A rental firm hires out multirotor aircraft for crop work, survey and filming. Its units travel in vans, change hands several times a week and are rigged by people who had ten minutes of instruction. It needs a folding hexacopter frame, delivered bare. The firm fits its own drives, wiring, electronics and batteries.

One person must open and fold the frame by hand, and an arm that is not secured must be easy to see. Batteries are changed in the field without tools. A broken arm is replaced there with hand tools. The electronics need shielding from dust and spray drift from above, the satellite receiver needs a flat place on top, and light equipment needs a place outside the battery space.

The maker is a small airframe firm with mills, lathes, routers, printers, a welding bench and forming equipment. It can call on moulders, foundries, sheet-metal shops, spring makers and hardware dealers.

| Item | Target or limit |
|---|---|
| Rotor circle; propellers | 1300 mm; 610 mm |
| Payload; take-off mass | 10 kg; 33 kg at most |
| Bare frame | 2.6 kg |
| Thrust at each rotor | Twice hover |
| Hard landing | 3 g |
| Drives, 0.8 kg each | Clamp on a round 30 mm arm end, rotor axis 45 mm beyond it |
| Packed, drives off | Within 700 x 700 x 650 mm |
| Batteries | Two packs, each 75 wide, 95 high, 210 mm long |
| Battery plugs | Two panel plugs, body 21 x 10 mm, screws 33 mm apart |
| Opening all six arms | 2 minutes |
| Folding life | 2,000 cycles |
| Volume | 200 a year |
| Works cost | €900 |

The designer's answer:

**What the arms must hold**

At 33 kg each rotor carries 54 N in hover, so twice hover is 108 N. In a 3 g landing each 0.8 kg drive pulls its arm down with 24 N. The upward load is much the larger, and the folding joint should use that.

Folding comes first, because it sets the layout. Plug-in arms would pack smallest, but a rental firm would lose them, and each needs a connector. Arms that fold sideways collide: with pivots on a 200 mm radius, neighbouring pivots are 200 mm apart, and an arm of about 406 mm lies across the next one. They would have to be stacked in levels. I let the arms swing down beside the body.

The pivot radius then follows from the legs. The pivots stand 506 mm above the ground. On a 100 mm radius the arms would be about 507 mm long and their ends would touch the ground. At 200 mm they hang 100 mm clear. The arms rise 5° in flight and fold through 90°, so they hang 5° outside plumb.

The arm is a bought carbon tube, 30 mm outside with a 1 mm wall. At its cross-bolt hole, 429 mm from the rotor, 108 N gives 46 N m. On a net section modulus of 550 mm³ that is 84 MPa, or about 250 MPa at the hole's edge, against 550 MPa. An aluminium tube of that size weighs 97 g instead of 56 g, a quarter of a kilogram over six arms.

**A hinge that thrust closes**

A threaded collar over each joint would carry the whole bending moment, and somebody will leave one loose. Instead, thrust presses the arm socket's back face against the noses of a bracket. The moment at the pivot is 108 N × 0.45 m = 49 N m. The face bears about 12.5 mm above the pin, so pin and stop each take about 4 kN. The pin is 5 mm hardened stainless steel in double shear. At its tapped end, 2 kN on 14.3 mm² is 140 MPa; bending governs its material. Over the 5.4 mm between the middles of cheek and ear, 2 kN gives about 900 MPa, so the 420 steel must be fully hardened, to a yield point near 1,400 MPa.

The lock has only the drop to resist: 24 N × 0.45 m over tails about 14 mm behind the pin, or 0.8 kN. A red slide is sprung outward over those tails. Its underside is a 5° wedge, which holds while friction is above 0.087, so grease belongs on the guide ribs and not on the wedge. Raising the arm pushes the slide aside and it snaps back. Its finger tabs stand out above and below the body, where a slide that has not come home can be seen.

The spring has 15 coils of 0.6 mm wire and a rate near 0.47 N/mm. Compressed 12 mm at rest and 21 mm when drawn, it gives about 6 to 10 N, which two fingers manage. Lifting an arm with its drive takes about 3.7 N m, or 9 N at the tube's end. A stop screw through the spring sets the wedge just touching, so the arm has no play and the wedge cannot run on and jam when thrust flexes the hinge.

Bracket, socket and slide are milled from 7075-T6. Bracket and socket are hard anodised, and the pin runs greased in their holes without bushes. The socket clamps the tube with two screws, and a cross bolt stops it twisting. Bonding would be lighter, but then a broken tube costs a socket too.

**Two plates, and a box below**

The brackets stand between two 2 mm carbon plates with a 44 mm gap. The arm's moment becomes about 1.1 kN in each plate, shared by six M3 screws, under 200 N each. Aluminium plates of that thickness would weigh about 70% more. The six side walls carry no structural load, so they are 1 mm carbon with tabs in slots. The front one holds the battery plugs.

The same 44 mm posts serve between the plates and under the 264 x 206 mm top deck, which makes fourteen of one part. The deck takes the receiver. A cover under it closes the electronics opening. An injection mould at, say, €15,000 over three years' 600 covers is €25 each before any plastic, so I form the cover from ABS sheet.

Packs strapped under the body would save weight, but they would hang in the crop. I enclose them. Two packs need 150 mm; the box gives 155 mm between its posts. Six posts hang its floor 110 mm below the body. The door is side-hinged, with two bought draw latches whose loops pull it shut. A tongue behind the box takes light equipment.

The batteries may weigh 153 N. Taken across the 161 mm between post lines, on the 146 mm of floor that its slots leave between door and rear wall, that is 32 MPa, or 95 MPa at 3 g, against 450 MPa for the plate. The 2 mm floor sags about 2 mm by the same reckoning; at 1.5 mm it would be over 4 mm.

With both packs in, the payload has to go under the floor. Slung from the floor's slots by a hurried rigger, it could fall in flight, so it is screwed to two rails of 10 x 8 mm aluminium bar. Screws through the floor hang them straight from the four rear box posts. Their four M4 holes, 161 mm apart across and 80 mm along, are centred between the rotors, and the payload's screws may reach 8 mm into them. At 3 g, 10 kg pulls with 294 N. The front two of those posts take 125 N each, and the rails, whose front holes lie 25 mm ahead of them, see under 40 MPa.

**Legs**

Folding legs would add four more joints and save nothing the packed size needs, so the legs are fixed. The 20 mm carbon struts splay 19°. Each is held in a socket under the body and again by a split clamp at the box floor. A 3 g landing puts 243 N on each foot, 123 mm outboard of the clamp: 30 N m, or 110 MPa in the strut. The clamp takes about 340 N outward if the top joint gives, and nearer 600 N if it stays stiff. The floor ties both sides together.

The 16 mm skids rest on their feet some 210 mm beyond the tees. At full mass I estimate that they bend 3 to 4 mm, depending on how stiffly the struts hold the tees. That uses up most or all of the 3.9 mm under the tees, and has to be tested; if they touch, the feet must be thicker. A harder landing sets the tees down. Without that stop, 243 N at each skid end would give about 300 MPa.

**Wiring, building and repair**

Each drive's leads run inside the tube, through a 9 x 11 mm opening under the pivot pin and below the lock, to a tie on the bottom plate. A slot front and rear in each plate passes other leads.

Posts and strut sockets go on the bottom plate first. Each hinge is built and its lock set on the bench, then screwed down. Walls and top plate follow, then the box and the payload rails, the legs, the arms, the cover and the deck. Screws below the deck posts get permanent threadlocker, so the upper ones always come out first. Changing an arm means one bolt and two clamp screws, moving the drive to the new tube, and threading the leads again, with the deck and cover taken off unless they unplug at the drive.

**Check against the brief**

- Rotor circle and propellers: met. Rotors are 650 mm apart, leaving 40 mm between tips.
- Payload, take-off mass, twice-hover thrust, 3 g landing: the stresses above leave margin with the load centred; to be tested. With both packs in, a 10 kg payload hangs on the rails under the floor, which have to be tested at 3 g before release. A load can still be slung from the slots. The instructions must forbid it, but the hazard stays open until the 56 x 18 mm slots give way to holes too small for a strap.
- Frame mass: missed. The pieces add up to about 3.1 kg, of which the payload rails are 0.06 kg. The closed body and the battery box account for nearly half, and the excess comes out of the battery allowance. I see no cheap way to shed 0.5 kg with the packs enclosed, so before release the firm has to say whether it accepts the heavier frame and the smaller allowance.
- Packed size: met, 608 x 583 x 583 mm over feet and screw heads, with the arms hanging. Nothing locks them there, so each frame needs a 1.6 m hook-and-loop strap, not in the model yet, which goes round all six just below the box in the van.
- Drive fit: met, round 30 mm tube ending 605 mm from the centre.
- Batteries: met, 155 mm wide, 107 mm high under the screw heads and 233 mm long, for 150 x 95 x 210 mm of packs. The door's latches open without tools.
- Plugs: met, two openings of 21.5 x 10.5 mm with screw holes 33 mm apart.
- Opening time, arm change and 2,000 folds: to be tested.
- Volume: not shown. Only the cover and the rubber feet need moulds or forms, but the milling hours for 1,200 each of brackets, sockets and slides a year have to be worked out.
- Works cost: not costed. Shop hours and bought parts have to be added up against the €900 before release. Stock tubes, bought latches and hinges, routed plates and the formed cover serve it. The six brackets, with five set-ups each, work against it.

Weak spots: nothing senses the locks electrically. A slide short of home shows only by its tab, up to 9 mm back, and new riggers have to try whether that is easy to see. The door has no gasket, the cover has a vent and the top plate has open slots outside the cover, so this is shielding and not sealing. Drift from above can fall through those slots, and they need grommets or flaps before that need is met. The door's free edge passes the nearest lock tab by under 3 mm. If drives stay on when folded, those on the two side arms hang over the skids, with room for only about 35 mm from rotor axis to the drive's end.

design.py (build123d, millimetres) builds the pieces and their assembly, and ends with product, the parts list, where each made piece names the folder of its shop programs. Its other words: bodies: what moves as one, the first standing still; joins: how the copies of a body hold; joints: a tree, each at 0 in the pose drawn; stops: copies that meet at the end of a range; springs: their two ends; order: each copy with the way it comes from, and how far; show: about six seconds of the product at work; carries: the load of its use; yearly: how many are made in a year; spec: the ratings, loads, sizes and flows of such a product; drives: what moves each axis; tools: tool points with their payload. Part 1 of 2:

FILE: design.py
"""Folding six-arm multirotor airframe, 1300 mm class, as it is sold: without drives, wiring or batteries."""

from math import atan2, cos, degrees, hypot, pi, radians, sin, tan

from build123d import *


# Materials
CARBON_PLATE = "carbon fibre plate, 3K twill in epoxy, quasi-isotropic, 45 GPa, 450 MPa"  # the sheet that every plate, wall and door is cut from
LAMINATE = "phenolic laminate"
CARBON_TUBE = "carbon fibre tube, 3K twill in epoxy, roll wrapped, 85 GPa, 550 MPa"  # stock sizes, which the tube mill cuts and drills to order
CARBON_DENSITY = 0.00155  # grams in a cubic millimetre
HINGE_ALLOY = "aluminium 7075-T6"
FITTING_ALLOY = "aluminium 6061-T6"
PIN_STEEL = "stainless steel 420"  # hardened and ground

# Fasteners, by thread size; each screw without a lock nut has a dry locking patch
PITCH = {2.5: 0.45, 3: 0.5}
CORE = {2.5: 2.05, 3: 2.5}
CLEAR = {2.5: 2.7, 3: 3.2}
CAP_HEAD = {2.5: (4.5, 2.5, 2), 3: (5.5, 3, 2.5)}  # ISO 4762: diameter, height, key
BUTTON_HEAD = {2.5: (4.7, 1.4, 1.5), 3: (5.7, 1.65, 2)}  # ISO 7380: diameter, height, key
FLANGE_HEAD = (6.9, 0.6)  # ISO 7380-2 M3: diameter and thickness of the flange
NUT = {2.5: (5, 2), 3: (5.5, 2.4)}  # ISO 4032: across flats, height
LOCK_NUT_HEIGHT = 4  # ISO 10511 M3
TAP_DEPTH = 7.5  # of the blind M3 holes
LEAD_IN = 0.4
CLAMP_PLAY = 0.1  # of a tube in its open clamp
SLIT = 1
SAW_D = 32  # blind slits end in the saw's arc
CORNER_R = 2  # milled inside corners
SPOT_D, SPOT_DEPTH = 6.35, 0.25

# Body
MID = 510  # height of the body's middle plane
ARMS = 6
PLATE = 2
WALL, BODY_WALL = 1.5, 1  # the battery box's walls, and the body's, which carry nothing
BODY_GAP = 44
BODY_HALF = BODY_GAP / 2 + PLATE
APOTHEM = 162
TIP_WIDTH = 34
TOP_TIP, BOTTOM_TIP = 195.5, 187
TIP_BLEND, TIP_R = 10, 2
WALL_APOTHEM, WALL_LENGTH = 158.5, 143
TAB, TAB_R, TAB_SLOT, TAB_PLAY = 10, 0.8, 12.8, 0.3
WALL_TABS = (-45, 45)
PLUG_X, PLUG_LENGTH, PLUG_HEIGHT, PLUG_SCREWS, PLUG_HOLE = 42, 21.5, 10.5, 33, 2.5  # XT90 panel plugs
PORT, PORT_Z = 12, 8
HATCH_X, HATCH_Y, HATCH_CORNER = 160, 138, 28  # opening under the cover
LEAD_SLOT, LEAD_SLOT_Y = (15, 6), 123
MAST_Y, MAST_PITCH, SPARE_D = -142, 17, 2
SPARE_ROW_Y, SPARE_ROW = 122, (-39, -31, 31, 39)
AERIAL_X, AERIAL_Y, AERIAL_D = 27, 148, 4
SPARE_HOLES = [(x, 44) for x in (-145, 145)] + [(x, y) for x in (-79, 79) for y in (-84, 84)]
BOARD_PITCH = 45  # for the buyer's distribution board
GEAR_SLOT, GEAR_SLOT_Y = (24, 12), 138  # for payload leads
WINDOW, WINDOW_PITCH = (44, 48), (80, 120)  # lighten the bottom plate over the batteries
TIE_R, TIE_PITCH = 124, 12  # two holes behind each bracket, for the tie that keeps a drive's leads down on the bottom plate
POST_D = 6

# Hinge bracket: x outward from the pivot, z from the body's middle plane
PIVOT_R, PIVOT_Z = 200, -4
RISE, FOLD = 5, 90
STOP = 5.5  # from the pivot to both stop faces
BRACKET_WIDTH, CHEEK = 32, 6
CHANNEL = BRACKET_WIDTH - 2 * CHEEK
BRACKET_BACK, UPPER_FRONT, LOWER_FRONT = -54, -5, -13
NOSE_TOP, NOSE_R, NOSE_TOP_R = 10, 6, 1
PILLAR, ROW_PITCH = 7, 21
TOP_ROWS = [BRACKET_BACK + PILLAR / 2 + k * ROW_PITCH for k in range(3)]
BOTTOM_ROWS = [*TOP_ROWS[:2], LOWER_FRONT - PILLAR / 2]
ROW_Y = (BRACKET_WIDTH - CHEEK) / 2
RAIL_TOP, RAIL_BOTTOM, WINDOW_RIM = 7.5, -3.5, 1.5
EDGE_BREAK = 0.4  # round the cheeks and their windows
FORK_LEAD_IN, FORK_RUN_OUT, FORK_CUTTER_R = 0.7, -8.5, 3  # inside the noses: it lets the ears in and clears their roots
PIN_D, PIN_PLAY, PIN_HEAD_D, PIN_HEAD = 5, 0.05, 7, 1  # greased, in hard-anodised holes
PIN_LENGTH = BRACKET_WIDTH - 0.1  # its screw nips the cheeks and then seats on its end
PIN_KEY, PIN_KEY_DEPTH, PIN_PILOT, PIN_PILOT_DEPTH = 2.5, 2.5, 2.55, 3.5  # hexagon socket, to hold the pin against its screw
PIN_SCREW, PIN_TAP_DEPTH = 4, 4.8  # the thread ends inside the cheek, short of the shear plane
SAFETY_D, SAFETY_Z = 2.5, 10.5
BRIDGE_FRONT, BRIDGE_BACK, CHANNEL_R = BRACKET_BACK, BRACKET_BACK - 6, 5
GROOVE, GROOVE_DEPTH, GROOVE_CUTTER = 4, 1.5, 10  # guides the lock, greased
GROOVE_END = BRIDGE_FRONT + GROOVE_CUTTER / 2 + 0.5

# Lock slide, in the bracket's coordinates
LOCK_Z, LOCK_HEIGHT, LOCK_TRAVEL = 2.5, 10, 9
LOCK_LOW, LOCK_HIGH = LOCK_Z - LOCK_HEIGHT / 2, LOCK_Z + LOCK_HEIGHT / 2
LOCK_BACK, LOCK_SHOULDER, LOCK_NOSE, LOCK_RAMP = BRIDGE_FRONT + LOCK_TRAVEL, -27, -9, 3
LOCK_TAKE_UP, LOCK_TOE = 4, 2  # how far the stop screw can let the wedge out over play and wear, its toe clear of the tails' roots
LOCK_WIDTH = CHANNEL - 0.4
LOCK_HEEL = CHANNEL - 2 * CHANNEL_R  # width of the end that meets the bridge
RIB_PLAY, RIB_SIDE_PLAY, RIB_LEAD_IN = 0.1, 0.2, 0.7
RIB_BACK = GROOVE_END + LOCK_TRAVEL + 0.5  # the ribs are as long as the finger tabs stand off them, so that one tab draws the slide without cocking it
RIB_WIDTH = CHANNEL + 2 * GROOVE_DEPTH - RIB_SIDE_PLAY
FINGER_X, FINGER_T, FINGER_WIDTH, FINGER_ROOM = -22, 3, 6, 1.5
FINGER_STRAIGHT, FINGER_R, FINGER_ARC = 22, 15, 52
FINGER_SLOT, FINGER_SLOT_R = (FINGER_ROOM + LOCK_TRAVEL + FINGER_T + LOCK_TAKE_UP, FINGER_WIDTH + 1), 1
FINGER_SLOT_X = FINGER_X + (LOCK_TAKE_UP - LOCK_TRAVEL - FINGER_ROOM) / 2
SPRING_D, SPRING_WIRE, SPRING_COILS, SPRING_FREE = 6, 0.6, 15, 36
SEAT_D, SEAT_DEPTH = 6.6, 15
SPRING_FITTED = LOCK_TRAVEL + SEAT_DEPTH
# The stop screw runs through bridge and spring into the slide. With the arm held up on its stop it is set so that the wedge just touches the tails:
# the arm has no play, and the wedge cannot run on and bite when thrust flexes the hinge.
STOP_SCREW, STOP_TAP_DEPTH = 40, 13

# Arm: x along it from the pivot
ARM_D, ARM_WALL, ARM_LENGTH = 30, 1, 395  # 30 mm tube, as the drives' clamps take it
ARM_CHAMFER = 0.6  # of the inner end, which leads it into the socket and clears the bore's root
ARM_OFFSET = 3.5  # the tube's axis above the pivot
TIP_HOLE_D, TIP_HOLE = 3, 15
WHEELBASE = 1300  # over the rotors of the buyer's drives, which overhang the tubes' ends
SOCKET_D, SOCKET_LENGTH = 33, 37
SOCKET_FLOOR = 6  # carries the ears' pull out to the barrel
SOCKET_MOUTH = STOP + SOCKET_LENGTH
ARM_START = STOP + SOCKET_FLOOR
BOLT_X, BOLT_LENGTH = 22.5, 40  # the bolt is a shear pin against twist: its lock nut is only run up snug, once the clamp is closed
BOLT_SLIT_HOLE = 3.5  # the bolt's lower hole lies on the slit, and narrows as the clamp closes
LUG_LENGTH, LUG_WIDTH, LUG_REACH, LUG_R = 13, 10, 22.5, 3
LUG_SCREW_Z = ARM_OFFSET - 19.5
LUG_SCREWS = [SOCKET_MOUTH - LUG_LENGTH / 2 + x for x in (-3.25, 3.25)]
SOCKET_SAW_Z = ARM_OFFSET - LUG_REACH - 6  # the path of the saw's centre: the slit runs right through into the cable way, so that the barrel closes on the tube
EAR_T, EAR_TOP, EAR_BOTTOM, EAR_BACK, EAR_R = 4.5, 14.5, -5.25, -3.5, 4
EAR_OUT = CHANNEL / 2 - 0.15
ROOT_R, GUSSET_R = 0.76, 4  # in the bore and at the ears' roots, and under the ears, where thrust pulls hardest
TAIL_END, TAIL_TOP, TAIL_ROOT_R, TAIL_TIP_R = -17, 3.3, 3.3, 0.8
# The leads leave the socket under the pivot pin, and pass below the tails and the slide on either side of its finger bar.
CABLE_WAY, CABLE_WAY_Z = (11, 9), -4  # through the socket's floor
CABLE_LIP_D, CABLE_LIP_Z = 9.4, -5.5  # countersink of the edge that the leads bend over

# Deck and cover
DECK_X, DECK_Y, DECK_R, DECK_T = 264, 206, 10, 1.5
DECK_POSTS = [(x, y) for x in (-127, 127) for y in (-88, -58, 58, 88)]
COVER_X, COVER_Y, COVER_CORNER = 183, 171, 33.5
COVER_EAVES, COVER_HEIGHT, COVER_HIP = 23.5, 39.5, 50
COVER_T, COVER_DRAFT, COVER_R, COVER_RIM, COVER_EAR_R = 1.5, 3, 3.5, 3, 5.5  # formed from 2 mm sheet, drawn with an even wall
COVER_BLEND = 1  # of the walls into the rim
COVER_NOTCH_D, COVER_NOTCH = 6.35, 6.5
COVER_VENT, COVER_VENT_Y = (14, 3.5), -66
COVER_POSTS = [(x, y) for x in (-97, 97) for y in (-50, 50)]
HATCH_POSTS = [(0, y) for y in (-76, 76)]

# Battery box
BOX_WIDTH, BOX_HEIGHT, BOX_BACK = 170, 110, 118
BOX_Z = MID - BODY_HALF - BOX_HEIGHT / 2
FLOOR_X, FLOOR_Y, FLOOR_R, FLOOR_T = 280, 240, 32, 2
FLOOR_Z = MID - BODY_HALF - BOX_HEIGHT - FLOOR_T
TONGUE_WIDTH, TONGUE_END, TONGUE_R, TONGUE_BLEND = 132, 253, 22, 14
FLOOR_VENT, FLOOR_VENT_PITCH = (56, 18), (72, 36)  # along the span between the posts
SIDE_X = (BOX_WIDTH - WALL) / 2
SIDE_ENDS = (-FLOOR_Y / 2, BOX_BACK - WALL)
SIDE_TABS, END_TABS = (-95, 0, 95), (-28, 28)
# The posts touch the side walls. The front pair takes the latches' pull, and the door shuts on the one at its free edge.
BOX_POST_X = BOX_WIDTH / 2 - WALL - POST_D / 2
LATCH_POST_Y, HINGE_POST_Y, BOX_POST_Y = (POST_D - FLOOR_Y) / 2, -113.5, (-15, 85)
BOX_POSTS = [(BOX_POST_X, LATCH_POST_Y), (-BOX_POST_X, HINGE_POST_Y), *[(x, y) for y in BOX_POST_Y for x in (BOX_POST_X, -BOX_POST_X)]]
# Payload rails, screwed through the floor to the four rear posts
PAYLOAD_RAIL, PAYLOAD_ENDS = (10, 8), (-50, 91)
PAYLOAD_SCREW, PAYLOAD_SCREW_Y = 4, (-40, 40)  # tapped M4 for the buyer's payload, centred between the rotors
PAYLOAD_SEAT, PAYLOAD_BORE = 4, 6  # the rails' own screws are sunk, so that the payload lies flat
VENT, VENT_X, VENT_Z = (38, 4.5), (-61, -15, 15, 61), (-28, 22)
DOOR_EDGES, DOOR_HEIGHT = (-84.5, 82), 108  # the free edge swings past the finger tab of the nearest lock
DOOR_Z = FLOOR_Z + DOOR_HEIGHT / 2
DOOR_FACE = -FLOOR_Y / 2 - WALL
NOTCH_X, NOTCH_WIDTH, NOTCH_DEPTH = (-29, 25), 30, 21
DOOR_RELIEF = 5.5  # of the top edge at the hinge side, which passes under a lock
DOOR_SWING = 180
LATCH_SETTING = 1.6  # the latches' screws lie in slots, to set their pull

# Bought door hinges, about the pin
HINGE_Z = (-39, 0, 39)
HINGE_HEIGHT, LEAF_T, LEAF_OFFSET, KNUCKLE_D, HINGE_PIN_D = 14, 1, 1.5, 3.6, 1.6
DOOR_LEAF, DOOR_LEAF_HOLE = 15, 8.5
WALL_LEAF, WALL_LEAF_HOLE = 20, 16.5
HINGE_AT = (-BOX_WIDTH / 2 - LEAF_OFFSET, DOOR_FACE - LEAF_OFFSET)

# Bought draw latches: x from the lever's pin toward the door's edge, y from the door's face
LATCH_X, LATCH_Z = 78, (-23.5, 23.5)
LATCH_T, LATCH_PIN_D, LATCH_PIN_Y, LATCH_SWING = 0.8, 2, -5, 120
BASE_LENGTH, BASE_WIDTH, BASE_SCREWS, BASE_COLLAR = 23, 10.6, (-16, -6), 3
LEVER_LENGTH, LEVER_WIDTH, LEVER_R, LEVER_EDGE_R = 25, 13, 3, 1.2
LEVER_TIP, LEVER_TIP_DROP = 6, 1.2  # the back falls away beyond a crease
LOOP_WIRE, LOOP_WIDTH, LOOP_R, LOOP_PIVOT = 1.6, 18, 2, (-8, -5.5)
LOOP_SLACK, LOOP_CLEAR = -95, -120  # the loop's angle in the lifted lever: just off its keeper, and swung away from it
LATCH_PATH = [(55, -29.5), (90, -58), (LATCH_SWING, LOOP_SLACK)]  # lever and loop, as the loop rides out under the keeper's lip
KEEPER_X = BOX_WIDTH / 2 - LATCH_X
KEEPER_T, KEEPER_WIDTH, KEEPER_LIP, KEEPER_BACK, KEEPER_SCREWS = 1, 12, 5, 22, (11.5, 18.5)
# The loop runs down to a seat level with the door's face, so that its pull shuts the door; it passes 2 mm over centre.
LOOP_SEAT = (KEEPER_X + KEEPER_T + LOOP_WIRE / 2, 0)
LOOP_DRAW = 0.3  # the loop is so much short of its seat: the preload that is set at the slots
LOOP_REACH = hypot(LOOP_SEAT[0] - LOOP_PIVOT[0], LOOP_SEAT[1] - LOOP_PIVOT[1]) - LOOP_DRAW
LOOP_SLOPE = degrees(atan2(LOOP_SEAT[1] - LOOP_PIVOT[1], LOOP_SEAT[0] - LOOP_PIVOT[0]))

# Landing gear: the strut sockets and the tees have z along the strut, the floor clamps have it upright
SPLAY, STRUT_X, STRUT_Y = 19, 115, 67
STRUT_D, STRUT_WALL = 20, 1
SKID_D, SKID_WALL, SKID_LENGTH = 16, 1, 600
FOOT_D, FOOT_LENGTH, FOOT_END, FOOT_GRIP, FOOT_R = 28, 35, 4, 0.8, 0.8
FOOT_RINGS = [(9, 25), (13, 21), (26, FOOT_D), (29, 21), (FOOT_LENGTH, 25)]  # each ring's end and diameter
LEG = (MID - BODY_HALF - FOOT_D / 2) / cos(radians(SPLAY))
MOUNT_D, MOUNT_LENGTH, MOUNT_FLOOR, MOUNT_HOLE = 24, 36, 8, 16
MOUNT_FLANGE, MOUNT_FLANGE_T, MOUNT_FLANGE_R, MOUNT_SCREWS = (26, 36), 8.5, 4, (12, 28)
MOUNT_LUG_WIDTH, MOUNT_LUG_REACH, MOUNT_LUG_ROOT, MOUNT_PINCH = 10, 20.5, 3.5, (16.5, -30)
MOUNT_SAW = (25, -25)  # where the saw's centre stops
TEE_END, TEE_END_R = 10, 9.5  # the tees stay off the ground at the take-off mass, and stop the skids' bending in a hard landing
TEE_SHOULDER, SPIGOT = 28, 15
SPIGOT_D, SPIGOT_BORE, SPIGOT_BORE_DEPTH = STRUT_D - 2 * STRUT_WALL - 2 * CLAMP_PLAY, 10, 13
SPIGOT_RELIEF, SPIGOT_NECK = 2, 17  # lets the strut's end seat on the shoulder
TEE_SCREW, TEE_PINCH_Z, TEE_PINCH_SEAT, TEE_PINCH_BORE = 5, 15, 5, 6
TEE_SAW_Y, TEE_SAW_Z, TEE_SAW_RUN = 15, 17.5, 10  # the path of the saw's centre, on each side
STRUT_LENGTH = round(LEG - MOUNT_FLOOR - TEE_SHOULDER)
RING_D, RING_T, RING_EAR_T, RING_SPAN, RING_SCREWS = 27, 7, 6, 38, 31
RING_Z = FLOOR_Z - RING_T / 2
RING_X = STRUT_X + (MID - BODY_HALF - RING_Z) * tan(radians(SPLAY))
FLOOR_SCREW_X, RING_ARM_WIDTH = 131, 11

LOW, HIGH = (Align.CENTER, Align.CENTER, Align.MIN), (Align.CENTER, Align.CENTER, Align.MAX)
ANGLES = [360 / ARMS * k for k in range(ARMS)]
STRUTS = [(x, y) for x in (STRUT_X, -STRUT_X) for y in (-STRUT_Y, STRUT_Y)]


def turned(x, y, angle):
    return x * cos(radians(angle)) - y * sin(radians(angle)), x * sin(radians(angle)) + y * cos(radians(angle))


def near(sketch, *points):
    """The sketch's corners at these points."""
    return [sketch.vertices().sort_by_distance((*p, 0))[0] for p in points]


def tapped(size, depth=TAP_DEPTH):
    """A blind tapped hole, drilled three pitches deeper."""
    Hole(size / 2, depth)
    Hole(CORE[size] / 2, depth + 3 * PITCH[size])


def tab_slots(places, wall, rotation=0):
    with Locations(*places):
        SlotOverall(TAB_SLOT, wall + TAB_PLAY, rotation=rotation, mode=Mode.SUBTRACT)


def screw_holes(places, d=CLEAR[3]):
    with Locations(*places):
        Circle(d / 2, mode=Mode.SUBTRACT)


def octagon(width, depth, corner):
    x, y = width / 2, depth / 2
    half = [(x, corner - y), (x, y - corner), (x - corner, y), (corner - x, y)]
    return half + [(-u, -v) for u, v in half]


def bracket_holes(rows):
    return [turned(PIVOT_R + x, y, angle) for angle in ANGLES for x in rows for y in (-ROW_Y, ROW_Y)]


def mount_holes(x=0, y=0):
    return [(x + i * MOUNT_SCREWS[0] / 2, y + j * MOUNT_SCREWS[1] / 2) for i in (-1, 1) for j in (-1, 1)]


def box_slots():
    tab_slots([(x, y) for x in (-SIDE_X, SIDE_X) for y in SIDE_TABS], WALL, 90)
    tab_slots([(x, BOX_BACK - WALL / 2) for x in END_TABS], WALL)


def body_outline(tip, rows):
    """A body plate: the hexagon with a tip over each bracket, and what both plates have in common."""
    root = (APOTHEM - TIP_WIDTH / 2 * sin(radians(30))) / cos(radians(30))
    side = TIP_WIDTH / 2
    with BuildSketch() as plate:
        Polygon(*[turned(*p, a) for a in ANGLES for p in ((root, -side), (tip, -side), (tip, side), (root, side))], align=None)
        fillet(near(plate, *[turned(root, y, a) for a in ANGLES for y in (-side, side)]), TIP_BLEND)
        fillet(near(plate, *[turned(tip, y, a) for a in ANGLES for y in (-side, side)]), TIP_R)
        with PolarLocations(PIVOT_R + FINGER_SLOT_X, ARMS):
            RectangleRounded(*FINGER_SLOT, FINGER_SLOT_R, mode=Mode.SUBTRACT)
        with PolarLocations(WALL_APOTHEM, ARMS, start_angle=30):
            tab_slots([(0, y) for y in WALL_TABS], BODY_WALL, 90)
        screw_holes(bracket_holes(rows) + COVER_POSTS + HATCH_POSTS)
    return plate.sketch


def wall_outline(ends, height, tabs):
    """A wall with tabs that stand in the plates above and below it."""
    with BuildSketch() as wall:
        with Locations((sum(ends) / 2, 0)):
            Rectangle(ends[1] - ends[0], height)
        with Locations(*[(x, 0) for x in tabs]):
            Rectangle(TAB, height + 2 * PLATE)
        fillet(near(wall, *[(x + i * TAB / 2, j * height / 2) for x in tabs for i in (-1, 1) for j in (-1, 1)]), TAB_R)
    return wall.sketch


def make_top_plate():
    outline = body_outline(TOP_TIP, TOP_ROWS)
    with BuildPart() as plate:
        with BuildSketch() as face:
            add(outline)
            hatch = octagon(HATCH_X, HATCH_Y, HATCH_CORNER)
            Polygon(*hatch, align=None, mode=Mode.SUBTRACT)
            fillet(near(face, *hatch), TIP_BLEND)
            with Locations((0, -LEAD_SLOT_Y), (0, LEAD_SLOT_Y)):
                RectangleRounded(*LEAD_SLOT, CORNER_R, mode=Mode.SUBTRACT)
            screw_holes(DECK_POSTS + SPARE_HOLES)
            screw_holes([(AERIAL_X, -AERIAL_Y), (AERIAL_X, AERIAL_Y)], AERIAL_D)
            screw_holes([(0, MAST_Y), *[(x, SPARE_ROW_Y) for x in SPARE_ROW]], SPARE_D)
            with Locations((0, MAST_Y)), GridLocations(MAST_PITCH, MAST_PITCH, 2, 2):
                Circle(SPARE_D / 2, mode=Mode.SUBTRACT)
        extrude(amount=PLATE)
    return plate.part


def make_bottom_plate():
    outline = body_outline(BOTTOM_TIP, BOTTOM_ROWS)
    with BuildPart() as plate:
        with BuildSketch():
            add(outline)
            box_slots()
            screw_holes(BOX_POSTS + [p for strut in STRUTS for p in mount_holes(*strut)])
            with GridLocations(BOARD_PITCH, BOARD_PITCH, 2, 2):
                Circle(CLEAR[3] / 2, mode=Mode.SUBTRACT)
            with GridLocations(*WINDOW_PITCH, 2, 2):
                RectangleRounded(*WINDOW, TIP_BLEND, mode=Mode.SUBTRACT)
            with PolarLocations(TIE_R, ARMS), GridLocations(0, TIE_PITCH, 1, 2):
                Circle(CLEAR[3] / 2, mode=Mode.SUBTRACT)
            with Locations((0, -GEAR_SLOT_Y), (0, GEAR_SLOT_Y)):
                SlotOverall(*GEAR_SLOT, mode=Mode.SUBTRACT)
        extrude(amount=PLATE)
    return plate.part


def make_body_wall():
    outline = wall_outline((-WALL_LENGTH / 2, WALL_LENGTH / 2), BODY_GAP, WALL_TABS)
    with BuildPart() as wall:
        extrude(outline, amount=BODY_WALL)
    return wall.part


def make_port_wall():
    outline = wall_outline((-WALL_LENGTH / 2, WALL_LENGTH / 2), BODY_GAP, WALL_TABS)
    with BuildSketch() as plug:
        Rectangle(PLUG_LENGTH, PLUG_HEIGHT)
        fillet(plug.vertices().group_by(Axis.X)[0], PLUG_HEIGHT / 2 - 0.25)
        fillet(plug.vertices().group_by(Axis.X)[-1], TAB_R)
        with GridLocations(PLUG_SCREWS, 0, 2, 1):
            Circle(PLUG_HOLE / 2)
    with BuildPart() as wall:
        with BuildSketch():
            add(outline)
            with PolarLocations(PLUG_X, 2):
                add(plug.sketch, mode=Mode.SUBTRACT)
            with Locations((0, PORT_Z)):
                RectangleRounded(PORT, PORT, TAB_R, mode=Mode.SUBTRACT)
        extrude(amount=BODY_WALL)
    return wall.part


def make_deck():
    with BuildPart() as deck:
        with BuildSketch():
            RectangleRounded(DECK_X, DECK_Y, DECK_R)
            screw_holes(DECK_POSTS)
        extrude(amount=DECK_T)
    return deck.part


def make_box_floor():
    with BuildPart() as floor:
        with BuildSketch() as face:
            RectangleRounded(FLOOR_X, FLOOR_Y, FLOOR_R)
            Rectangle(TONGUE_WIDTH, TONGUE_END, align=(Align.CENTER, Align.MIN))
            sides = (-TONGUE_WIDTH / 2, TONGUE_WIDTH / 2)
            fillet(near(face, *[(x, TONGUE_END) for x in sides]), TONGUE_R)
            fillet(near(face, *[(x, FLOOR_Y / 2) for x in sides]), TONGUE_BLEND)
            with GridLocations(*FLOOR_VENT_PITCH, 2, 5):
                SlotOverall(*FLOOR_VENT, mode=Mode.SUBTRACT)
            box_slots()
            screw_holes(BOX_POSTS + [(x, y) for x in (-FLOOR_SCREW_X, FLOOR_SCREW_X) for y in (-STRUT_Y, STRUT_Y)])
        extrude(amount=FLOOR_T)
    return floor.part


def side_wall(holes):
    outline = wall_outline(SIDE_ENDS, BOX_HEIGHT, SIDE_TABS)
    with BuildPart() as wall:
        with BuildSketch():
            add(outline)
            screw_holes([(y, DOOR_Z - BOX_Z + z) for y, z in holes], CLEAR[2.5])
        extrude(amount=WALL)
    return wall.part


def make_hinge_wall():
    return side_wall([(HINGE_AT[1] + WALL_LEAF_HOLE, z) for z in HINGE_Z])


def make_latch_wall():
    return side_wall([(DOOR_FACE + y, z) for y in KEEPER_SCREWS for z in LATCH_Z])


def make_end_wall():
    outline = wall_outline((-BOX_WIDTH / 2, BOX_WIDTH / 2), BOX_HEIGHT, END_TABS)
    with BuildPart() as wall:
        with BuildSketch():
            add(outline)
            with Locations(*[(x, z) for x in VENT_X for z in VENT_Z]):
                SlotOverall(*VENT, rotation=90, mode=Mode.SUBTRACT)
        extrude(amount=WALL)
    return wall.part


def make_door():
    top = DOOR_HEIGHT / 2
    with BuildPart() as door:
        with BuildSketch() as face:
            with Locations((sum(DOOR_EDGES) / 2, 0)):
                Rectangle(DOOR_EDGES[1] - DOOR_EDGES[0], DOOR_HEIGHT)
            with Locations(*[(x, top) for x in NOTCH_X]):
                Rectangle(NOTCH_WIDTH, 2 * NOTCH_DEPTH, mode=Mode.SUBTRACT)
            with Locations((NOTCH_X[0], top)):
                Rectangle(BOX_WIDTH, DOOR_RELIEF, align=(Align.MAX, Align.MAX), mode=Mode.SUBTRACT)
            fillet(face.vertices(), TAB_R)
            screw_holes([(HINGE_AT[0] + DOOR_LEAF_HOLE, z) for z in HINGE_Z], CLEAR[2.5])
            with Locations(*[(LATCH_X + x, z) for x in BASE_SCREWS for z in LATCH_Z]):
                SlotCenterToCenter(LATCH_SETTING, CLEAR[2.5], mode=Mode.SUBTRACT)
        extrude(amount=WALL)
    return door.part


def about_pivot(x, z):
    """A point of the raised arm, in the bracket's coordinates."""
    u, v = turned(x, z, RISE)
    return u, v + PIVOT_Z


def fork_path():
    """The line that the lead-in inside each nose follows: down the stop face, round the nose and back under it."""
    out = STOP + FORK_CUTTER_R
    with BuildLine() as path:
        FilletPolyline(about_pivot(out, NOSE_TOP - PIVOT_Z + FORK_CUTTER_R), about_pivot(out, -out), about_pivot(FORK_RUN_OUT, -out), radius=NOSE_R + FORK_CUTTER_R)
    return path.wire()


def make_hinge_bracket():
    top, slope, reach = BODY_GAP / 2, tan(radians(RISE)), STOP / cos(radians(RISE))
    nose_top = (reach - (NOSE_TOP - PIVOT_Z) * slope, NOSE_TOP)
    nose_bottom = about_pivot(STOP, -STOP)
    throat = (LOWER_FRONT, PIVOT_Z - reach + LOWER_FRONT * slope)
    step = (UPPER_FRONT, NOSE_TOP)
    bridge = [(BRACKET_BACK, LOCK_HIGH), (BRIDGE_BACK, LOCK_HIGH), (BRIDGE_BACK, LOCK_LOW), (BRACKET_BACK, LOCK_LOW)]
    fork = fork_path()
    with BuildPart() as bracket:
        with BuildSketch(Plane.XZ) as side:
            Polygon((BRACKET_BACK, -top), (LOWER_FRONT, -top), throat, nose_bottom, nose_top, step, (UPPER_FRONT, top), (BRACKET_BACK, top), *bridge, align=None)
            fillet(near(side, throat, step, bridge[0], bridge[-1]), CORNER_R)
            fillet(near(side, nose_bottom), NOSE_R)
            fillet(near(side, nose_top), NOSE_TOP_R)
            for rows, low, high in ((TOP_ROWS, RAIL_TOP, top - WINDOW_RIM), (BOTTOM_ROWS, WINDOW_RIM - top, RAIL_BOTTOM)):
                for back, front in zip(rows, rows[1:]):
                    with Locations(((back + front) / 2, (low + high) / 2)):
                        RectangleRounded(front - back - PILLAR, high - low, CORNER_R, mode=Mode.SUBTRACT)
        extrude(amount=BRACKET_WIDTH / 2, both=True)
        chamfer(bracket.faces().filter_by(Plane.XZ).edges(), EDGE_BREAK)
        with Locations(Plane.XZ):
            with Locations(about_pivot(0, 0)):
                Hole(PIN_D / 2)
            with Locations(about_pivot(0, SAFETY_Z)):
                Hole(SAFETY_D / 2)
        mouths = bracket.edges().filter_by(GeomType.CIRCLE).filter_by(lambda e: abs(e.radius - PIN_D / 2) < 0.01).group_by(Axis.Y)
        chamfer(mouths[-1], LEAD_IN)
        # The channel between the cheeks leaves a bridge at the back, which takes the spring and the stop screw.
        with BuildSketch():
            with Locations((BRIDGE_FRONT, 0)):
                RectangleRounded(-2 * BRIDGE_FRONT, CHANNEL, CHANNEL_R, align=(Align.MIN, Align.CENTER))
        extrude(amount=top, both=True, mode=Mode.SUBTRACT)
        with Locations((0, 0, LOCK_HIGH)):
            Box(-2 * BRIDGE_BACK, CHANNEL, BODY_GAP, align=LOW, mode=Mode.SUBTRACT)
        with Locations((0, 0, LOCK_LOW)):
            Box(-2 * BRIDGE_BACK, CHANNEL, BODY_GAP, align=HIGH, mode=Mode.SUBTRACT)
        for way in (-1, 1):
            with BuildSketch(Plane.XZ.offset(way * CHANNEL / 2)):
                SlotArc(fork, 2 * (FORK_CUTTER_R + FORK_LEAD_IN))
            extrude(amount=2 * FORK_LEAD_IN, dir=(0, -way, 0), taper=45, mode=Mode.SUBTRACT)
        with BuildSketch(Plane.XY.offset(LOCK_Z)):
            RectangleRounded(GROOVE_CUTTER - 2 * GROOVE_END, CHANNEL + 2 * GROOVE_DEPTH, GROOVE_CUTTER / 2)
        extrude(amount=GROOVE / 2, both=True, mode=Mode.SUBTRACT)
        with Locations(Plane((BRIDGE_BACK, 0, LOCK_Z), z_dir=(-1, 0, 0))):
            CounterSinkHole(CLEAR[3] / 2, CLEAR[3] / 2 + LEAD_IN, counter_sink_angle=90)
        for rows, way in ((TOP_ROWS, 1), (BOTTOM_ROWS, -1)):
            with Locations(*[Plane((x, y, way * top), z_dir=(0, 0, way)) for x in rows for y in (-ROW_Y, ROW_Y)]):
                tapped(3)
    return bracket.part


def make_lock_slide():
    # The underside is a self-locking wedge that lies on the socket's tails.
    on_tail, slope, rib = about_pivot(0, TAIL_TOP), tan(radians(RISE)), GROOVE - RIB_PLAY
    heel = (on_tail[0] + (LOCK_LOW - on_tail[1]) / slope, LOCK_LOW)
    toe = (LOCK_NOSE - LOCK_TOE, on_tail[1] + (LOCK_NOSE - LOCK_TOE - on_tail[0]) * slope)
    nose = [heel, toe, (LOCK_NOSE, toe[1] + LOCK_TOE), (LOCK_NOSE, LOCK_HIGH - LOCK_RAMP), (LOCK_NOSE - LOCK_RAMP, LOCK_HIGH)]
    with BuildSketch(Plane.XZ) as finger:
        with BuildLine() as spine:
            Line((FINGER_X, LOCK_Z - FINGER_STRAIGHT), (FINGER_X, LOCK_Z + FINGER_STRAIGHT))
            for way in (-1, 1):
                CenterArc((FINGER_X - FINGER_R, LOCK_Z + way * FINGER_STRAIGHT), FINGER_R, 0, way * FINGER_ARC)
        SlotArc(spine.wire(), FINGER_T)
        with Locations((FINGER_X, LOCK_Z)):
            Rectangle(FINGER_T + 2 * CORNER_R + 1, LOCK_HEIGHT)
        fillet(near(finger, *[(FINGER_X + i * FINGER_T / 2, z) for i in (-1, 1) for z in (LOCK_LOW, LOCK_HIGH)]), CORNER_R)
    with BuildPart() as slide:
        with Locations((RIB_BACK, 0, LOCK_Z)):
            Box(LOCK_NOSE - RIB_BACK, RIB_WIDTH, rib, align=(Align.MIN, Align.CENTER, Align.CENTER))
        chamfer(slide.faces().sort_by(Axis.X)[0].edges(), RIB_LEAD_IN)
        with BuildSketch(Plane.XZ) as block:
            Polygon((LOCK_SHOULDER, LOCK_LOW), *nose, (LOCK_SHOULDER, LOCK_HIGH), align=None)
            with Locations((LOCK_SHOULDER, LOCK_Z)):
                Rectangle(4 * CORNER_R, rib)
            fillet(near(block, (LOCK_SHOULDER, LOCK_Z - rib / 2), (LOCK_SHOULDER, LOCK_Z + rib / 2)), CORNER_R)
        extrude(amount=LOCK_WIDTH / 2, both=True)
        with BuildSketch(Plane.XZ):
            Polygon((LOCK_BACK, LOCK_LOW), *nose, (LOCK_BACK, LOCK_HIGH), align=None)
        extrude(amount=LOCK_HEEL / 2, both=True)
        extrude(finger.sketch, amount=FINGER_WIDTH / 2, both=True)
        with Locations(Plane((LOCK_BACK, 0, LOCK_Z), z_dir=(-1, 0, 0))):
            CounterSinkHole(SEAT_D / 2, SEAT_D / 2 + LEAD_IN, SEAT_DEPTH, 90)
            tapped(3, SEAT_DEPTH + STOP_TAP_DEPTH)
    return slide.part


def make_lock_spring():
    """The coil's envelope at its fitted length."""
    with BuildPart() as spring:
        Cylinder(SPRING_D / 2, SPRING_FITTED, align=LOW)
        Hole(SPRING_D / 2 - SPRING_WIRE)
    return spring.part


def lugged_ring(d, width, reach, root):
    """A round section with a clamp lug toward +x."""
    with BuildSketch() as ring:
        Circle(d / 2)
        Rectangle(reach, width, align=(Align.MIN, Align.CENTER))
        fillet(near(ring, (d / 2, -width / 2), (d / 2, width / 2)), root)
    return ring.sketch


def make_arm_socket():
    mouth = Plane((SOCKET_MOUTH, 0, ARM_OFFSET), x_dir=(0, 0, -1), z_dir=(1, 0, 0))
    lug = mouth * lugged_ring(SOCKET_D, LUG_WIDTH, LUG_REACH, CORNER_R)
    with BuildPart() as socket:
        with BuildSketch(Plane.XZ) as ear:
            corners = [(STOP, EAR_TOP), (EAR_BACK, EAR_TOP), (EAR_BACK, TAIL_TOP), (TAIL_END, TAIL_TOP), (TAIL_END, EAR_BOTTOM), (STOP, EAR_BOTTOM)]
            Polygon(*corners, align=None)
            with Locations((STOP, ARM_OFFSET)):
                Rectangle(SOCKET_FLOOR, SOCKET_D, align=(Align.MIN, Align.CENTER))
            for corner, radius in zip(corners, (ROOT_R, EAR_R, TAIL_ROOT_R, TAIL_TIP_R, EAR_R, GUSSET_R)):
                fillet(near(ear, corner), radius)
            screw_holes([(0, SAFETY_Z)], SAFETY_D)
            screw_holes([(0, 0)], PIN_D)
        extrude(amount=SOCKET_D / 2, both=True)
        gap = 2 * (EAR_OUT - EAR_T)
        with BuildSketch():
            with Locations(*[(STOP, k * (gap + EAR_T)) for k in (-1, 0, 1)]):
                RectangleRounded(SOCKET_LENGTH, gap, ROOT_R, align=(Align.MAX, Align.CENTER))
        extrude(amount=SOCKET_D, both=True, mode=Mode.SUBTRACT)
        with Locations(mouth):
            Cylinder(SOCKET_D / 2, SOCKET_MOUTH - TAIL_END, align=HIGH, mode=Mode.INTERSECT)
        mouths = socket.edges().filter_by(GeomType.CIRCLE).filter_by(lambda e: abs(e.radius - PIN_D / 2) < 0.01).group_by(Axis.Y)
        chamfer(mouths[0] + mouths[-1], LEAD_IN)
        with Locations(mouth):
            Cylinder(SOCKET_D / 2, SOCKET_LENGTH, align=HIGH)
        extrude(lug, amount=-LUG_LENGTH)
        fillet(socket.edges().filter_by(Axis.Y).group_by(Axis.Z)[0], LUG_R)
        with Locations(mouth):
            bore = (ARM_D + CLAMP_PLAY) / 2
            CounterSinkHole(bore, bore + LEAD_IN, SOCKET_LENGTH - SOCKET_FLOOR, 90)
        fillet(socket.edges().filter_by(GeomType.CIRCLE).filter_by(lambda e: abs(e.radius - bore) < 0.01).sort_by(Axis.X)[0], ROOT_R)
        with BuildSketch(Plane.YZ.offset(STOP)):
            with Locations((0, CABLE_WAY_Z)):
                SlotOverall(*CABLE_WAY, rotation=90)
        extrude(amount=SOCKET_FLOOR, mode=Mode.SUBTRACT)
        with Locations(Plane((STOP, 0, CABLE_LIP_Z), z_dir=(1, 0, 0))):
            Cone(CABLE_LIP_D / 2, 0, CABLE_LIP_D / 2, align=LOW, mode=Mode.SUBTRACT)
        for size, way in ((CLEAR[3], 1), (BOLT_SLIT_HOLE, -1)):
            with Locations(Plane((BOLT_X, 0, ARM_OFFSET + way * SOCKET_D / 2), z_dir=(0, 0, way))):
                CounterBoreHole(size / 2, SPOT_D / 2, SPOT_DEPTH, SOCKET_D / 2)
        with Locations((STOP, 0, SOCKET_SAW_Z)):
            Box(SOCKET_LENGTH, SLIT, SAW_D, align=(Align.MIN, Align.CENTER, Align.CENTER), mode=Mode.SUBTRACT)
        for size, way in ((CLEAR[2.5], 1), (2.5, -1)):
            with BuildSketch(Plane.XZ):
                with Locations(*[(x, LUG_SCREW_Z) for x in LUG_SCREWS]):
                    Circle(size / 2)
            extrude(amount=-way * LUG_WIDTH, mode=Mode.SUBTRACT)
    return socket.part


def make_pivot_pin():
    with BuildPart() as pin:
        Cylinder(PIN_HEAD_D / 2, PIN_HEAD, align=LOW)
        Cylinder((PIN_D - PIN_PLAY) / 2, PIN_LENGTH, align=HIGH)
        ends = pin.edges().filter_by(GeomType.CIRCLE).sort_by(Axis.Z)
        chamfer([ends[0], ends[-1]], LEAD_IN)
        with Locations(Plane((0, 0, -PIN_LENGTH), z_dir=(0, 0, -1))):
            tapped(3, PIN_TAP_DEPTH)
        with Locations((0, 0, PIN_HEAD)):
            CounterSinkHole(PIN_PILOT / 2, PIN_PILOT / 2 + LEAD_IN, PIN_PILOT_DEPTH, 90)
        with BuildSketch(Plane.XY.offset(PIN_HEAD)):
            RegularPolygon(PIN_KEY / 2, 6, major_radius=False)
        extrude(amount=-PIN_KEY_DEPTH, mode=Mode.SUBTRACT)
    return pin.part


def tube(d, wall, length, holes=(), lead_in=0):
    """A tube along x, with cross holes (place, diameter) along z."""
    with BuildPart() as piece:
        with BuildSketch(Plane.YZ):
            Circle(d / 2)
            Circle(d / 2 - wall, mode=Mode.SUBTRACT)
        extrude(amount=length)
        if lead_in:
            chamfer(piece.faces().sort_by(Axis.X)[0].outer_wire().edges(), lead_in)
        for x, size in holes:
            with Locations((x, 0, 0)):
                Hole(size / 2)
    return piece.part


ARM_HOLES = [(BOLT_X - ARM_START, CLEAR[3]), (ARM_LENGTH - TIP_HOLE, TIP_HOLE_D)]
STRUT_HOLES = [(STRUT_LENGTH - TEE_SCREW, CLEAR[2.5])]


def make_arm_tube():
    return tube(ARM_D, ARM_WALL, ARM_LENGTH, ARM_HOLES, ARM_CHAMFER)


def make_strut():
    return tube(STRUT_D, STRUT_WALL, STRUT_LENGTH, STRUT_HOLES)


def make_skid():
    return tube(SKID_D, SKID_WALL, SKID_LENGTH)


def post(length):
    with BuildPart() as piece:
        Cylinder(POST_D / 2, length, align=LOW)
        chamfer(piece.edges().filter_by(GeomType.CIRCLE), LEAD_IN)
        with Locations(Plane.XY.offset(length), -Plane.XY):
            tapped(3)
    return piece.part


def make_post():
    return post(BODY_GAP)


def make_box_post():
    return post(BOX_HEIGHT)


def make_payload_rail():
    width, height = PAYLOAD_RAIL
    with BuildPart() as rail:
        with Locations((0, sum(PAYLOAD_ENDS) / 2, 0)):
            Box(width, PAYLOAD_ENDS[1] - PAYLOAD_ENDS[0], height, align=HIGH)
        fillet(rail.edges().filter_by(Axis.Z), CORNER_R)
        with Locations(*[Plane((0, y, -height), z_dir=(0, 0, -1)) for y in BOX_POST_Y]):
            CounterBoreHole(CLEAR[3] / 2, PAYLOAD_BORE / 2, height - PAYLOAD_SEAT)
        with Locations(*[(0, y, 0) for y in PAYLOAD_SCREW_Y]):
            Hole(PAYLOAD_SCREW / 2)
    return rail.part


def cover_form(inset):
    """The cover as a solid, less a skin of that thickness: eight drafted walls under a hipped roof."""
    pitch = (COVER_HEIGHT - COVER_EAVES) / COVER_HIP
    top = COVER_HEIGHT - inset
    run = top / pitch
    with BuildPart() as form:
        with BuildSketch():
            Polygon(*octagon(COVER_X, COVER_Y, COVER_CORNER), align=None)
            if inset:
                offset(amount=-inset, kind=Kind.INTERSECTION)
        extrude(amount=top, taper=COVER_DRAFT)
        for z, spread in ((0, run), (top, 0)):
            with BuildSketch(Plane.XY.offset(z)):
                Rectangle(COVER_X + 2 * (spread - COVER_HIP), COVER_Y + 2 * (spread - COVER_HIP))
        loft(ruled=True, mode=Mode.INTERSECT)
        fillet(form.edges().filter_by(lambda e: e.center().Z > 1), COVER_R - inset)
    return form.part


def make_cover():
    outside, inside = cover_form(0), cover_form(COVER_T)
    with BuildPart() as cover:
        with BuildSketch() as rim:
            Polygon(*octagon(COVER_X, COVER_Y, COVER_CORNER), align=None)
            offset(amount=COVER_RIM)
            with Locations(*COVER_POSTS):
                Circle(COVER_EAR_R)
            offset(amount=CORNER_R)
            offset(amount=-CORNER_R)
            screw_holes(COVER_POSTS)
        extrude(amount=COVER_T)
        add(outside)
        root = cover.faces().filter_by(Plane.XY).filter_by_position(Axis.Z, COVER_T, COVER_T).sort_by(SortBy.AREA)[-1].inner_wires().sort_by(SortBy.LENGTH)[-1]
        fillet(root.edges(), COVER_BLEND)
        add(inside, mode=Mode.SUBTRACT)
        with BuildSketch(Plane.XZ):
            SlotOverall(2 * COVER_NOTCH, COVER_NOTCH_D, rotation=90)
        extrude(amount=COVER_Y, mode=Mode.SUBTRACT)
        with BuildSketch():
            with Locations((0, COVER_VENT_Y)):
                SlotOverall(*COVER_VENT)
        extrude(amount=COVER_HEIGHT, mode=Mode.SUBTRACT)
    return cover.part


def make_strut_socket():
    seat = Plane.XY.rotated((0, SPLAY, 0))
    boss = lugged_ring(MOUNT_D, MOUNT_LUG_WIDTH, MOUNT_LUG_REACH, MOUNT_LUG_ROOT)
    with BuildPart() as socket:
        with BuildSketch(Plane.XY.offset(-MOUNT_FLANGE_T)) as flange:
            RectangleRounded(*MOUNT_FLANGE, MOUNT_FLANGE_R)
            Rectangle(MOUNT_LUG_REACH, MOUNT_LUG_WIDTH, align=(Align.MIN, Align.CENTER))
            fillet(near(flange, *[(MOUNT_FLANGE[0] / 2, way * MOUNT_LUG_WIDTH / 2) for way in (-1, 1)]), MOUNT_LUG_ROOT)
        extrude(amount=2 * MOUNT_FLANGE_T)
        extrude(boss, amount=-MOUNT_LENGTH)
        split(bisect_by=seat, keep=Keep.BOTTOM)
        fillet(socket.edges().filter_by(Axis.Y).group_by(Axis.Z)[0].sort_by(Axis.X)[-1], LUG_R)
        with Locations(Plane((0, 0, -MOUNT_LENGTH), z_dir=(0, 0, -1))):
            bore = (STRUT_D + CLAMP_PLAY) / 2
            CounterSinkHole(bore, bore + LEAD_IN, MOUNT_LENGTH - MOUNT_FLOOR, 90)
        Hole(MOUNT_HOLE / 2)
        with BuildSketch(seat):
            with Locations(*mount_holes()):
                Circle(3 / 2)
        extrude(amount=-2 * MOUNT_FLANGE_T, mode=Mode.SUBTRACT)
        with BuildSketch(Plane.XZ):
            SlotCenterPoint((MOUNT_SAW[0], -MOUNT_LENGTH), MOUNT_SAW, SAW_D)
        extrude(amount=SLIT / 2, both=True, mode=Mode.SUBTRACT)
        for size, way in ((CLEAR[3], 1), (3, -1)):
            with BuildSketch(Plane.XZ):
                with Locations(MOUNT_PINCH):
                    Circle(size / 2)
            extrude(amount=way * MOUNT_LUG_WIDTH, mode=Mode.SUBTRACT)
    return socket.part


def ring_half(way, hole, arm=0):
    """Half of a floor clamp, on that side of the strut, which leans through it."""
    with BuildPart() as half:
        with BuildSketch() as plan:
            Circle(RING_D / 2)
            Rectangle(SLIT + 2 * RING_EAR_T, RING_SPAN)
            fillet(near(plan, *[(way * (SLIT / 2 + RING_EAR_T), j * RING_D / 2.5) for j in (-1, 1)]), CORNER_R)
            if arm:
                SlotCenterToCenter(2 * arm, RING_ARM_WIDTH)
                fillet(near(plan, *[(way * RING_D / 2, j * RING_ARM_WIDTH / 2) for j in (-1, 1)]), CORNER_R)
                screw_holes([(way * arm, 0)], 3)
        extrude(amount=RING_T / 2, both=True)
        split(bisect_by=Plane((way * SLIT / 2, 0, 0), z_dir=(way, 0, 0)))
        Cylinder(STRUT_D / 2, RING_D, rotation=(0, -SPLAY, 0), mode=Mode.SUBTRACT)
        with Locations(Plane.YZ), GridLocations(RING_SCREWS, 0, 2, 1):
            Hole(hole / 2)
    return half.part


def make_floor_clamp():
    return ring_half(-1, 3, RING_X - FLOOR_SCREW_X)


def make_clamp_cap():
    return ring_half(1, CLEAR[3])


def make_skid_tee():
    top = TEE_SHOULDER + SPIGOT
    with BuildPart() as tee:
        with BuildSketch(Plane.XZ) as half:
            Polygon((0, -TEE_END), (STRUT_D / 2, -TEE_END), (STRUT_D / 2, TEE_SHOULDER), (SPIGOT_D / 2, TEE_SHOULDER), (SPIGOT_D / 2, top), (0, top), align=None)
            with Locations((SPIGOT_NECK / 2, TEE_SHOULDER)):
                Rectangle(STRUT_D, SPIGOT_RELIEF, align=(Align.MIN, Align.MIN), mode=Mode.SUBTRACT)
            fillet(near(half, (STRUT_D / 2, -TEE_END)), TEE_END_R)
            chamfer(near(half, (SPIGOT_D / 2, top)), 2 * LEAD_IN)
        revolve()
        with Locations((0, 0, top)):
            Hole(SPIGOT_BORE / 2, SPIGOT_BORE_DEPTH)
        with Locations(Plane.XZ):
            Hole((SKID_D + CLAMP_PLAY) / 2)
        # A slit up from the skid and a cut under the shoulder free one jaw, so that the spigot keeps its size.
        with BuildSketch(Plane.YZ):
            with Locations((-TEE_SAW_Y, TEE_SAW_Z), (TEE_SAW_Y, TEE_SAW_Z)):
                SlotCenterToCenter(TEE_SAW_RUN, SAW_D, rotation=90)
        extrude(amount=SLIT / 2, both=True, mode=Mode.SUBTRACT)
        with Locations((SLIT / 2, 0, TEE_SHOULDER)):
            Box(STRUT_D, 2 * STRUT_D, SLIT, align=(Align.MAX, Align.CENTER, Align.MAX), mode=Mode.SUBTRACT)
        with Locations(Plane((0, 0, TEE_SHOULDER + TEE_SCREW), z_dir=(1, 0, 0))):
            Hole(2.5 / 2)
        with Locations(Plane((-STRUT_D / 2, 0, TEE_PINCH_Z), z_dir=(-1, 0, 0))):
            CounterBoreHole(CLEAR[3] / 2, TEE_PINCH_BORE / 2, STRUT_D / 2 - TEE_PINCH_SEAT, STRUT_D / 2)
            Hole(3 / 2)
    return tee.part

def make_foot_cap():
    starts = [0] + [end for end, _ in FOOT_RINGS]
    rings = [p for start, (end, d) in zip(starts, FOOT_RINGS) for p in ((d / 2, start), (d / 2, end))]
    bore = (SKID_D - FOOT_GRIP) / 2
    with BuildPart() as foot:
        with BuildSketch(Plane.XZ) as half:
            Polygon((0, 0), *rings, (bore, FOOT_LENGTH), (bore, FOOT_END), (0, FOOT_END), align=None)
            fillet(near(half, rings[0]), 2.5 * FOOT_R)
            fillet(near(half, *rings[1:-3], rings[-1]), FOOT_R)
            fillet(near(half, *rings[-3:-1]), FOOT_R / 2)
            chamfer(near(half, (bore, FOOT_LENGTH)), 2 * LEAD_IN)
        revolve()
    return foot.part


def make_wall_leaf():
    with BuildPart() as leaf:
        with Locations((LEAF_OFFSET, 0, 0)):
            Box(LEAF_T, WALL_LEAF, HINGE_HEIGHT, align=(Align.MAX, Align.MIN, Align.CENTER))
        Cylinder(KNUCKLE_D / 2, HINGE_HEIGHT)
        Cylinder(KNUCKLE_D / 2 + 0.2, HINGE_HEIGHT / 2 + 0.1, mode=Mode.SUBTRACT)
        Cylinder(HINGE_PIN_D / 2, HINGE_HEIGHT)
        with Locations(Plane((0, WALL_LEAF_HOLE, 0), z_dir=(1, 0, 0))):
            Hole(CLEAR[2.5] / 2)
    return leaf.part


def make_door_leaf():
    with BuildPart() as leaf:
        with Locations((0, LEAF_OFFSET, 0)):
            Box(DOOR_LEAF, LEAF_T, HINGE_HEIGHT, align=(Align.MIN, Align.MAX, Align.CENTER))
        Cylinder(KNUCKLE_D / 2 + 0.2, HINGE_HEIGHT, mode=Mode.SUBTRACT)
        with BuildSketch():
            Circle(KNUCKLE_D / 2)
            with Locations((0, LEAF_OFFSET)):
                Rectangle(KNUCKLE_D, LEAF_T, align=(Align.MIN, Align.MAX))
        extrude(amount=HINGE_HEIGHT / 4, both=True)
        Hole(HINGE_PIN_D / 2 + 0.03)
        with Locations(Plane((DOOR_LEAF_HOLE, 0, 0), z_dir=(0, 1, 0))):
            Hole(CLEAR[2.5] / 2)
    return leaf.part


def make_latch_base():
    cheek = LEVER_R - LATCH_T - 0.2
    with BuildPart() as base:
        with BuildSketch():
            with Locations((0, LATCH_PIN_Y)):
                Circle(cheek)
                Rectangle(2 * cheek, -LATCH_PIN_Y, align=(Align.CENTER, Align.MIN))
        extrude(amount=BASE_WIDTH / 2, both=True)
        Box(BASE_LENGTH, BASE_LENGTH, BASE_WIDTH - 2 * LATCH_T, mode=Mode.SUBTRACT)
        with Locations((cheek, 0, 0)):
            Box(BASE_LENGTH, LATCH_T, BASE_WIDTH, align=(Align.MAX, Align.MAX, Align.CENTER))
        with Locations((0, LATCH_PIN_Y, 0)):
            Cylinder(LATCH_PIN_D / 2, LEVER_WIDTH)
        with Locations(*[Plane((x, 0, 0), z_dir=(0, -1, 0)) for x in BASE_SCREWS]):
            Cylinder(2, BASE_COLLAR, align=LOW)
            Hole(2.5 / 2)
    return base.part


def make_latch_lever():
    back, tip = LATCH_PIN_Y - LEVER_R, -LEVER_LENGTH
    with BuildPart() as lever:
        with BuildSketch():
            with Locations((0, LATCH_PIN_Y)):
                Circle(LEVER_R)
            # Its sides reach down to the door, which stops it past centre.
            Polygon((0, back), (0, LATCH_PIN_Y + LEVER_R), (tip / 2, 0), (tip + LEVER_TIP, 0), (tip, LATCH_PIN_Y + LEVER_TIP_DROP), (tip, back + LEVER_TIP_DROP), (tip + LEVER_TIP, back), align=None)
        extrude(amount=LEVER_WIDTH / 2, both=True)
        with BuildSketch(Plane.XZ):
            SlotOverall(2 * LEVER_LENGTH, LEVER_WIDTH)
        rounded = extrude(amount=-back, mode=Mode.PRIVATE)
        add(rounded.fillet(LEVER_EDGE_R, rounded.edges().group_by(Axis.Y)[0]), mode=Mode.INTERSECT)
        with BuildSketch(Plane.XZ):
            SlotOverall(2 * (LEVER_LENGTH - LATCH_T), LEVER_WIDTH - 2 * LATCH_T)
        extrude(amount=-back - LATCH_T - LEVER_TIP_DROP, mode=Mode.SUBTRACT)
        with Locations((0, LATCH_PIN_Y, 0)):
            Box(2 * LEVER_R, 2 * LEVER_R, LEVER_WIDTH - 2 * LATCH_T, mode=Mode.SUBTRACT)
            Hole(LATCH_PIN_D / 2 + 0.03)
        with Locations(LOOP_PIVOT):
            Hole(LOOP_WIRE / 2 + 0.05)
    return lever.part


def make_latch_loop():
    side, stub = LOOP_WIDTH / 2, BASE_WIDTH / 2 - LATCH_T
    with BuildPart() as loop:
        with BuildLine(Plane.XZ) as wire:
            FilletPolyline((0, stub), (0, side), (LOOP_REACH, side), (LOOP_REACH, -side), (0, -side), (0, -stub), radius=LOOP_R)
        with BuildSketch(Plane.XY.offset(stub)):
            Circle(LOOP_WIRE / 2)
        sweep(path=wire.line)
    return loop.part


def make_latch_keeper():
    lip = LOOP_SEAT[1] - LOOP_WIRE / 2
    with BuildPart() as keeper:
        with BuildSketch() as hook:
            with Locations((KEEPER_X, lip - KEEPER_T)):
                Rectangle(KEEPER_T, KEEPER_BACK - lip + KEEPER_T, align=(Align.MIN, Align.MIN))
                Rectangle(KEEPER_LIP, KEEPER_T, align=(Align.MIN, Align.MIN))
            fillet(near(hook, (KEEPER_X, lip - KEEPER_T)), KEEPER_T + 0.5)
            fillet(near(hook, (KEEPER_X + KEEPER_T, lip)), 0.5)
        extrude(amount=KEEPER_WIDTH / 2, both=True)
        with Locations(*[Plane((KEEPER_X, y, 0), z_dir=(1, 0, 0)) for y in KEEPER_SCREWS]):
            Hole(CLEAR[2.5] / 2)
    return keeper.part


def make_screw(size, length, heads=CAP_HEAD):
    d, height, key = heads[size]
    with BuildPart() as screw:
        Cylinder(d / 2, height, align=LOW)
        fillet(screw.edges().sort_by(Axis.Z)[-1], 0.3 if heads is CAP_HEAD else height - 0.25)
        Cylinder(size / 2, length, align=HIGH)
        chamfer(screw.edges().sort_by(Axis.Z)[0], 0.3)
        with BuildSketch(Plane.XY.offset(height)):
            RegularPolygon(key / 2, 6, major_radius=False)
        extrude(amount=-0.55 * height, mode=Mode.SUBTRACT)
    return screw.part


def make_flange_screw():
    plain = make_screw(3, PIN_SCREW, BUTTON_HEAD)
    with BuildPart() as screw:
        add(plain)
        Cylinder(FLANGE_HEAD[0] / 2, FLANGE_HEAD[1], align=LOW)
    return screw.part


def make_nut(size, height=0):
    """A plain nut; with a height, one with a nylon insert."""
    flats, hexagon = NUT[size]
    with BuildPart() as nut:
        with BuildSketch():
            RegularPolygon(flats / 2, 6, major_radius=False)
        extrude(amount=hexagon)
        if height:
            Cylinder(flats / 2 - 0.2, height, align=LOW)
        Hole(size / 2)
    return nut.part


# Places
def facing(point, way):
    """A place whose z points that way: a screw's head, or a nut, stands off the work along it."""
    return Plane(point, z_dir=way).location


X, Y, Z = Vector(1, 0, 0), Vector(0, 1, 0), Vector(0, 0, 1)
UNDER, OVER = MID - BODY_HALF, MID + BODY_HALF
DECK_Z = OVER + BODY_GAP
corners = [Rot(0, 0, a) * Pos(PIVOT_R, 0, MID) for a in ANGLES]
arms = [c * Pos(0, 0, PIVOT_Z) * Rot(0, -RISE, 0) for c in corners]
walls = [Rot(0, 0, a) * Pos(0, BODY_WALL / 2 - WALL_APOTHEM, MID) * Rot(90, 0, 0) for a in ANGLES]
sides = [Pos(x, y, 0) * Rot(0, 0, 0 if x > 0 else 180) for x, y in STRUTS]
legs = [s * Pos(0, 0, UNDER) * Rot(0, -SPLAY, 0) for s in sides]
tees = [leg * Pos(0, 0, -MOUNT_FLOOR - STRUT_LENGTH - TEE_SHOULDER) for leg in legs]
rings = [s * Pos(RING_X - STRUT_X, 0, RING_Z) for s in sides]
skids = [Pos(t.position.X, 0, t.position.Z) for t in tees[::2]]
hinges = [Pos(*HINGE_AT, DOOR_Z + z) for z in HINGE_Z]
latches = [Pos(LATCH_X, DOOR_FACE, DOOR_Z + z) for z in LATCH_Z]
BOLT_SEAT = SOCKET_D / 2 - SPOT_DEPTH

if __name__ == "__main__":
    bracket, socket, slide, spring = make_hinge_bracket(), make_arm_socket(), make_lock_slide(), make_lock_spring()
    pin, arm_tube, body_wall, short_post, box_post, payload_rail = make_pivot_pin(), make_arm_tube(), make_body_wall(), make_post(), make_box_post(), make_payload_rail()
    strut_socket, strut, floor_clamp, clamp_cap = make_strut_socket(), make_strut(), make_floor_clamp(), make_clamp_cap()
    tee, skid, foot = make_skid_tee(), make_skid(), make_foot_cap()
    wall_leaf, door_leaf, base, lever, loop, keeper = make_wall_leaf(), make_door_leaf(), make_latch_base(), make_latch_lever(), make_latch_loop(), make_latch_keeper()
    m3x8, m3x10, m3x12, m25x6, m25x10, arm_bolt, stop_screw = (make_screw(*s) for s in ((3, 8), (3, 10), (3, 12), (2.5, 6), (2.5, 10), (3, BOLT_LENGTH), (3, STOP_SCREW)))
    flange_screw, button25, nut, lock_nut = make_flange_screw(), make_screw(2.5, 6, BUTTON_HEAD), make_nut(2.5), make_nut(3, LOCK_NUT_HEIGHT)
    assembly = Compound(children=[
        Pos(0, 0, UNDER) * make_bottom_plate(),  # Bottom plate-1
        Pos(0, 0, OVER - PLATE) * make_top_plate(),  # Top plate-1
        walls[0] * make_port_wall(),  # Port wall-1
        *[w * body_wall for w in walls[1:]],  # Body wall
        *[Pos(*p, UNDER + PLATE) * short_post for p in COVER_POSTS + HATCH_POSTS],  # Post
        *[Pos(*p, OVER) * short_post for p in DECK_POSTS],  # Post
        Pos(0, 0, OVER) * make_cover(),  # Cover-1
        Pos(0, 0, DECK_Z) * make_deck(),  # Deck-1
        *[c * bracket for c in corners],  # Hinge bracket
        *[c * slide for c in corners],  # Lock slide
        *[c * facing((BRIDGE_FRONT, 0, LOCK_Z), X) * spring for c in corners],  # Lock spring
        *[c * facing((BRIDGE_BACK, 0, LOCK_Z), -X) * stop_screw for c in corners],  # Stop screw
        *[a * facing((0, BRACKET_WIDTH / 2, 0), Y) * pin for a in arms],  # Pivot pin
        *[a * facing((0, -BRACKET_WIDTH / 2, 0), -Y) * flange_screw for a in arms],  # Pivot screw
        *[a * socket for a in arms],  # Arm socket
        *[a * Pos(ARM_START, 0, ARM_OFFSET) * arm_tube for a in arms],  # Arm tube
        *[a * Pos(BOLT_X, 0, ARM_OFFSET + BOLT_SEAT) * arm_bolt for a in arms],  # Arm bolt
        *[a * Pos(BOLT_X, 0, ARM_OFFSET - BOLT_SEAT) * Rot(180, 0, 90) * lock_nut for a in arms],  # Arm nut
        *[a * facing((x, LUG_WIDTH / 2, LUG_SCREW_Z), Y) * m25x10 for a in arms for x in LUG_SCREWS],  # Arm clamp screw
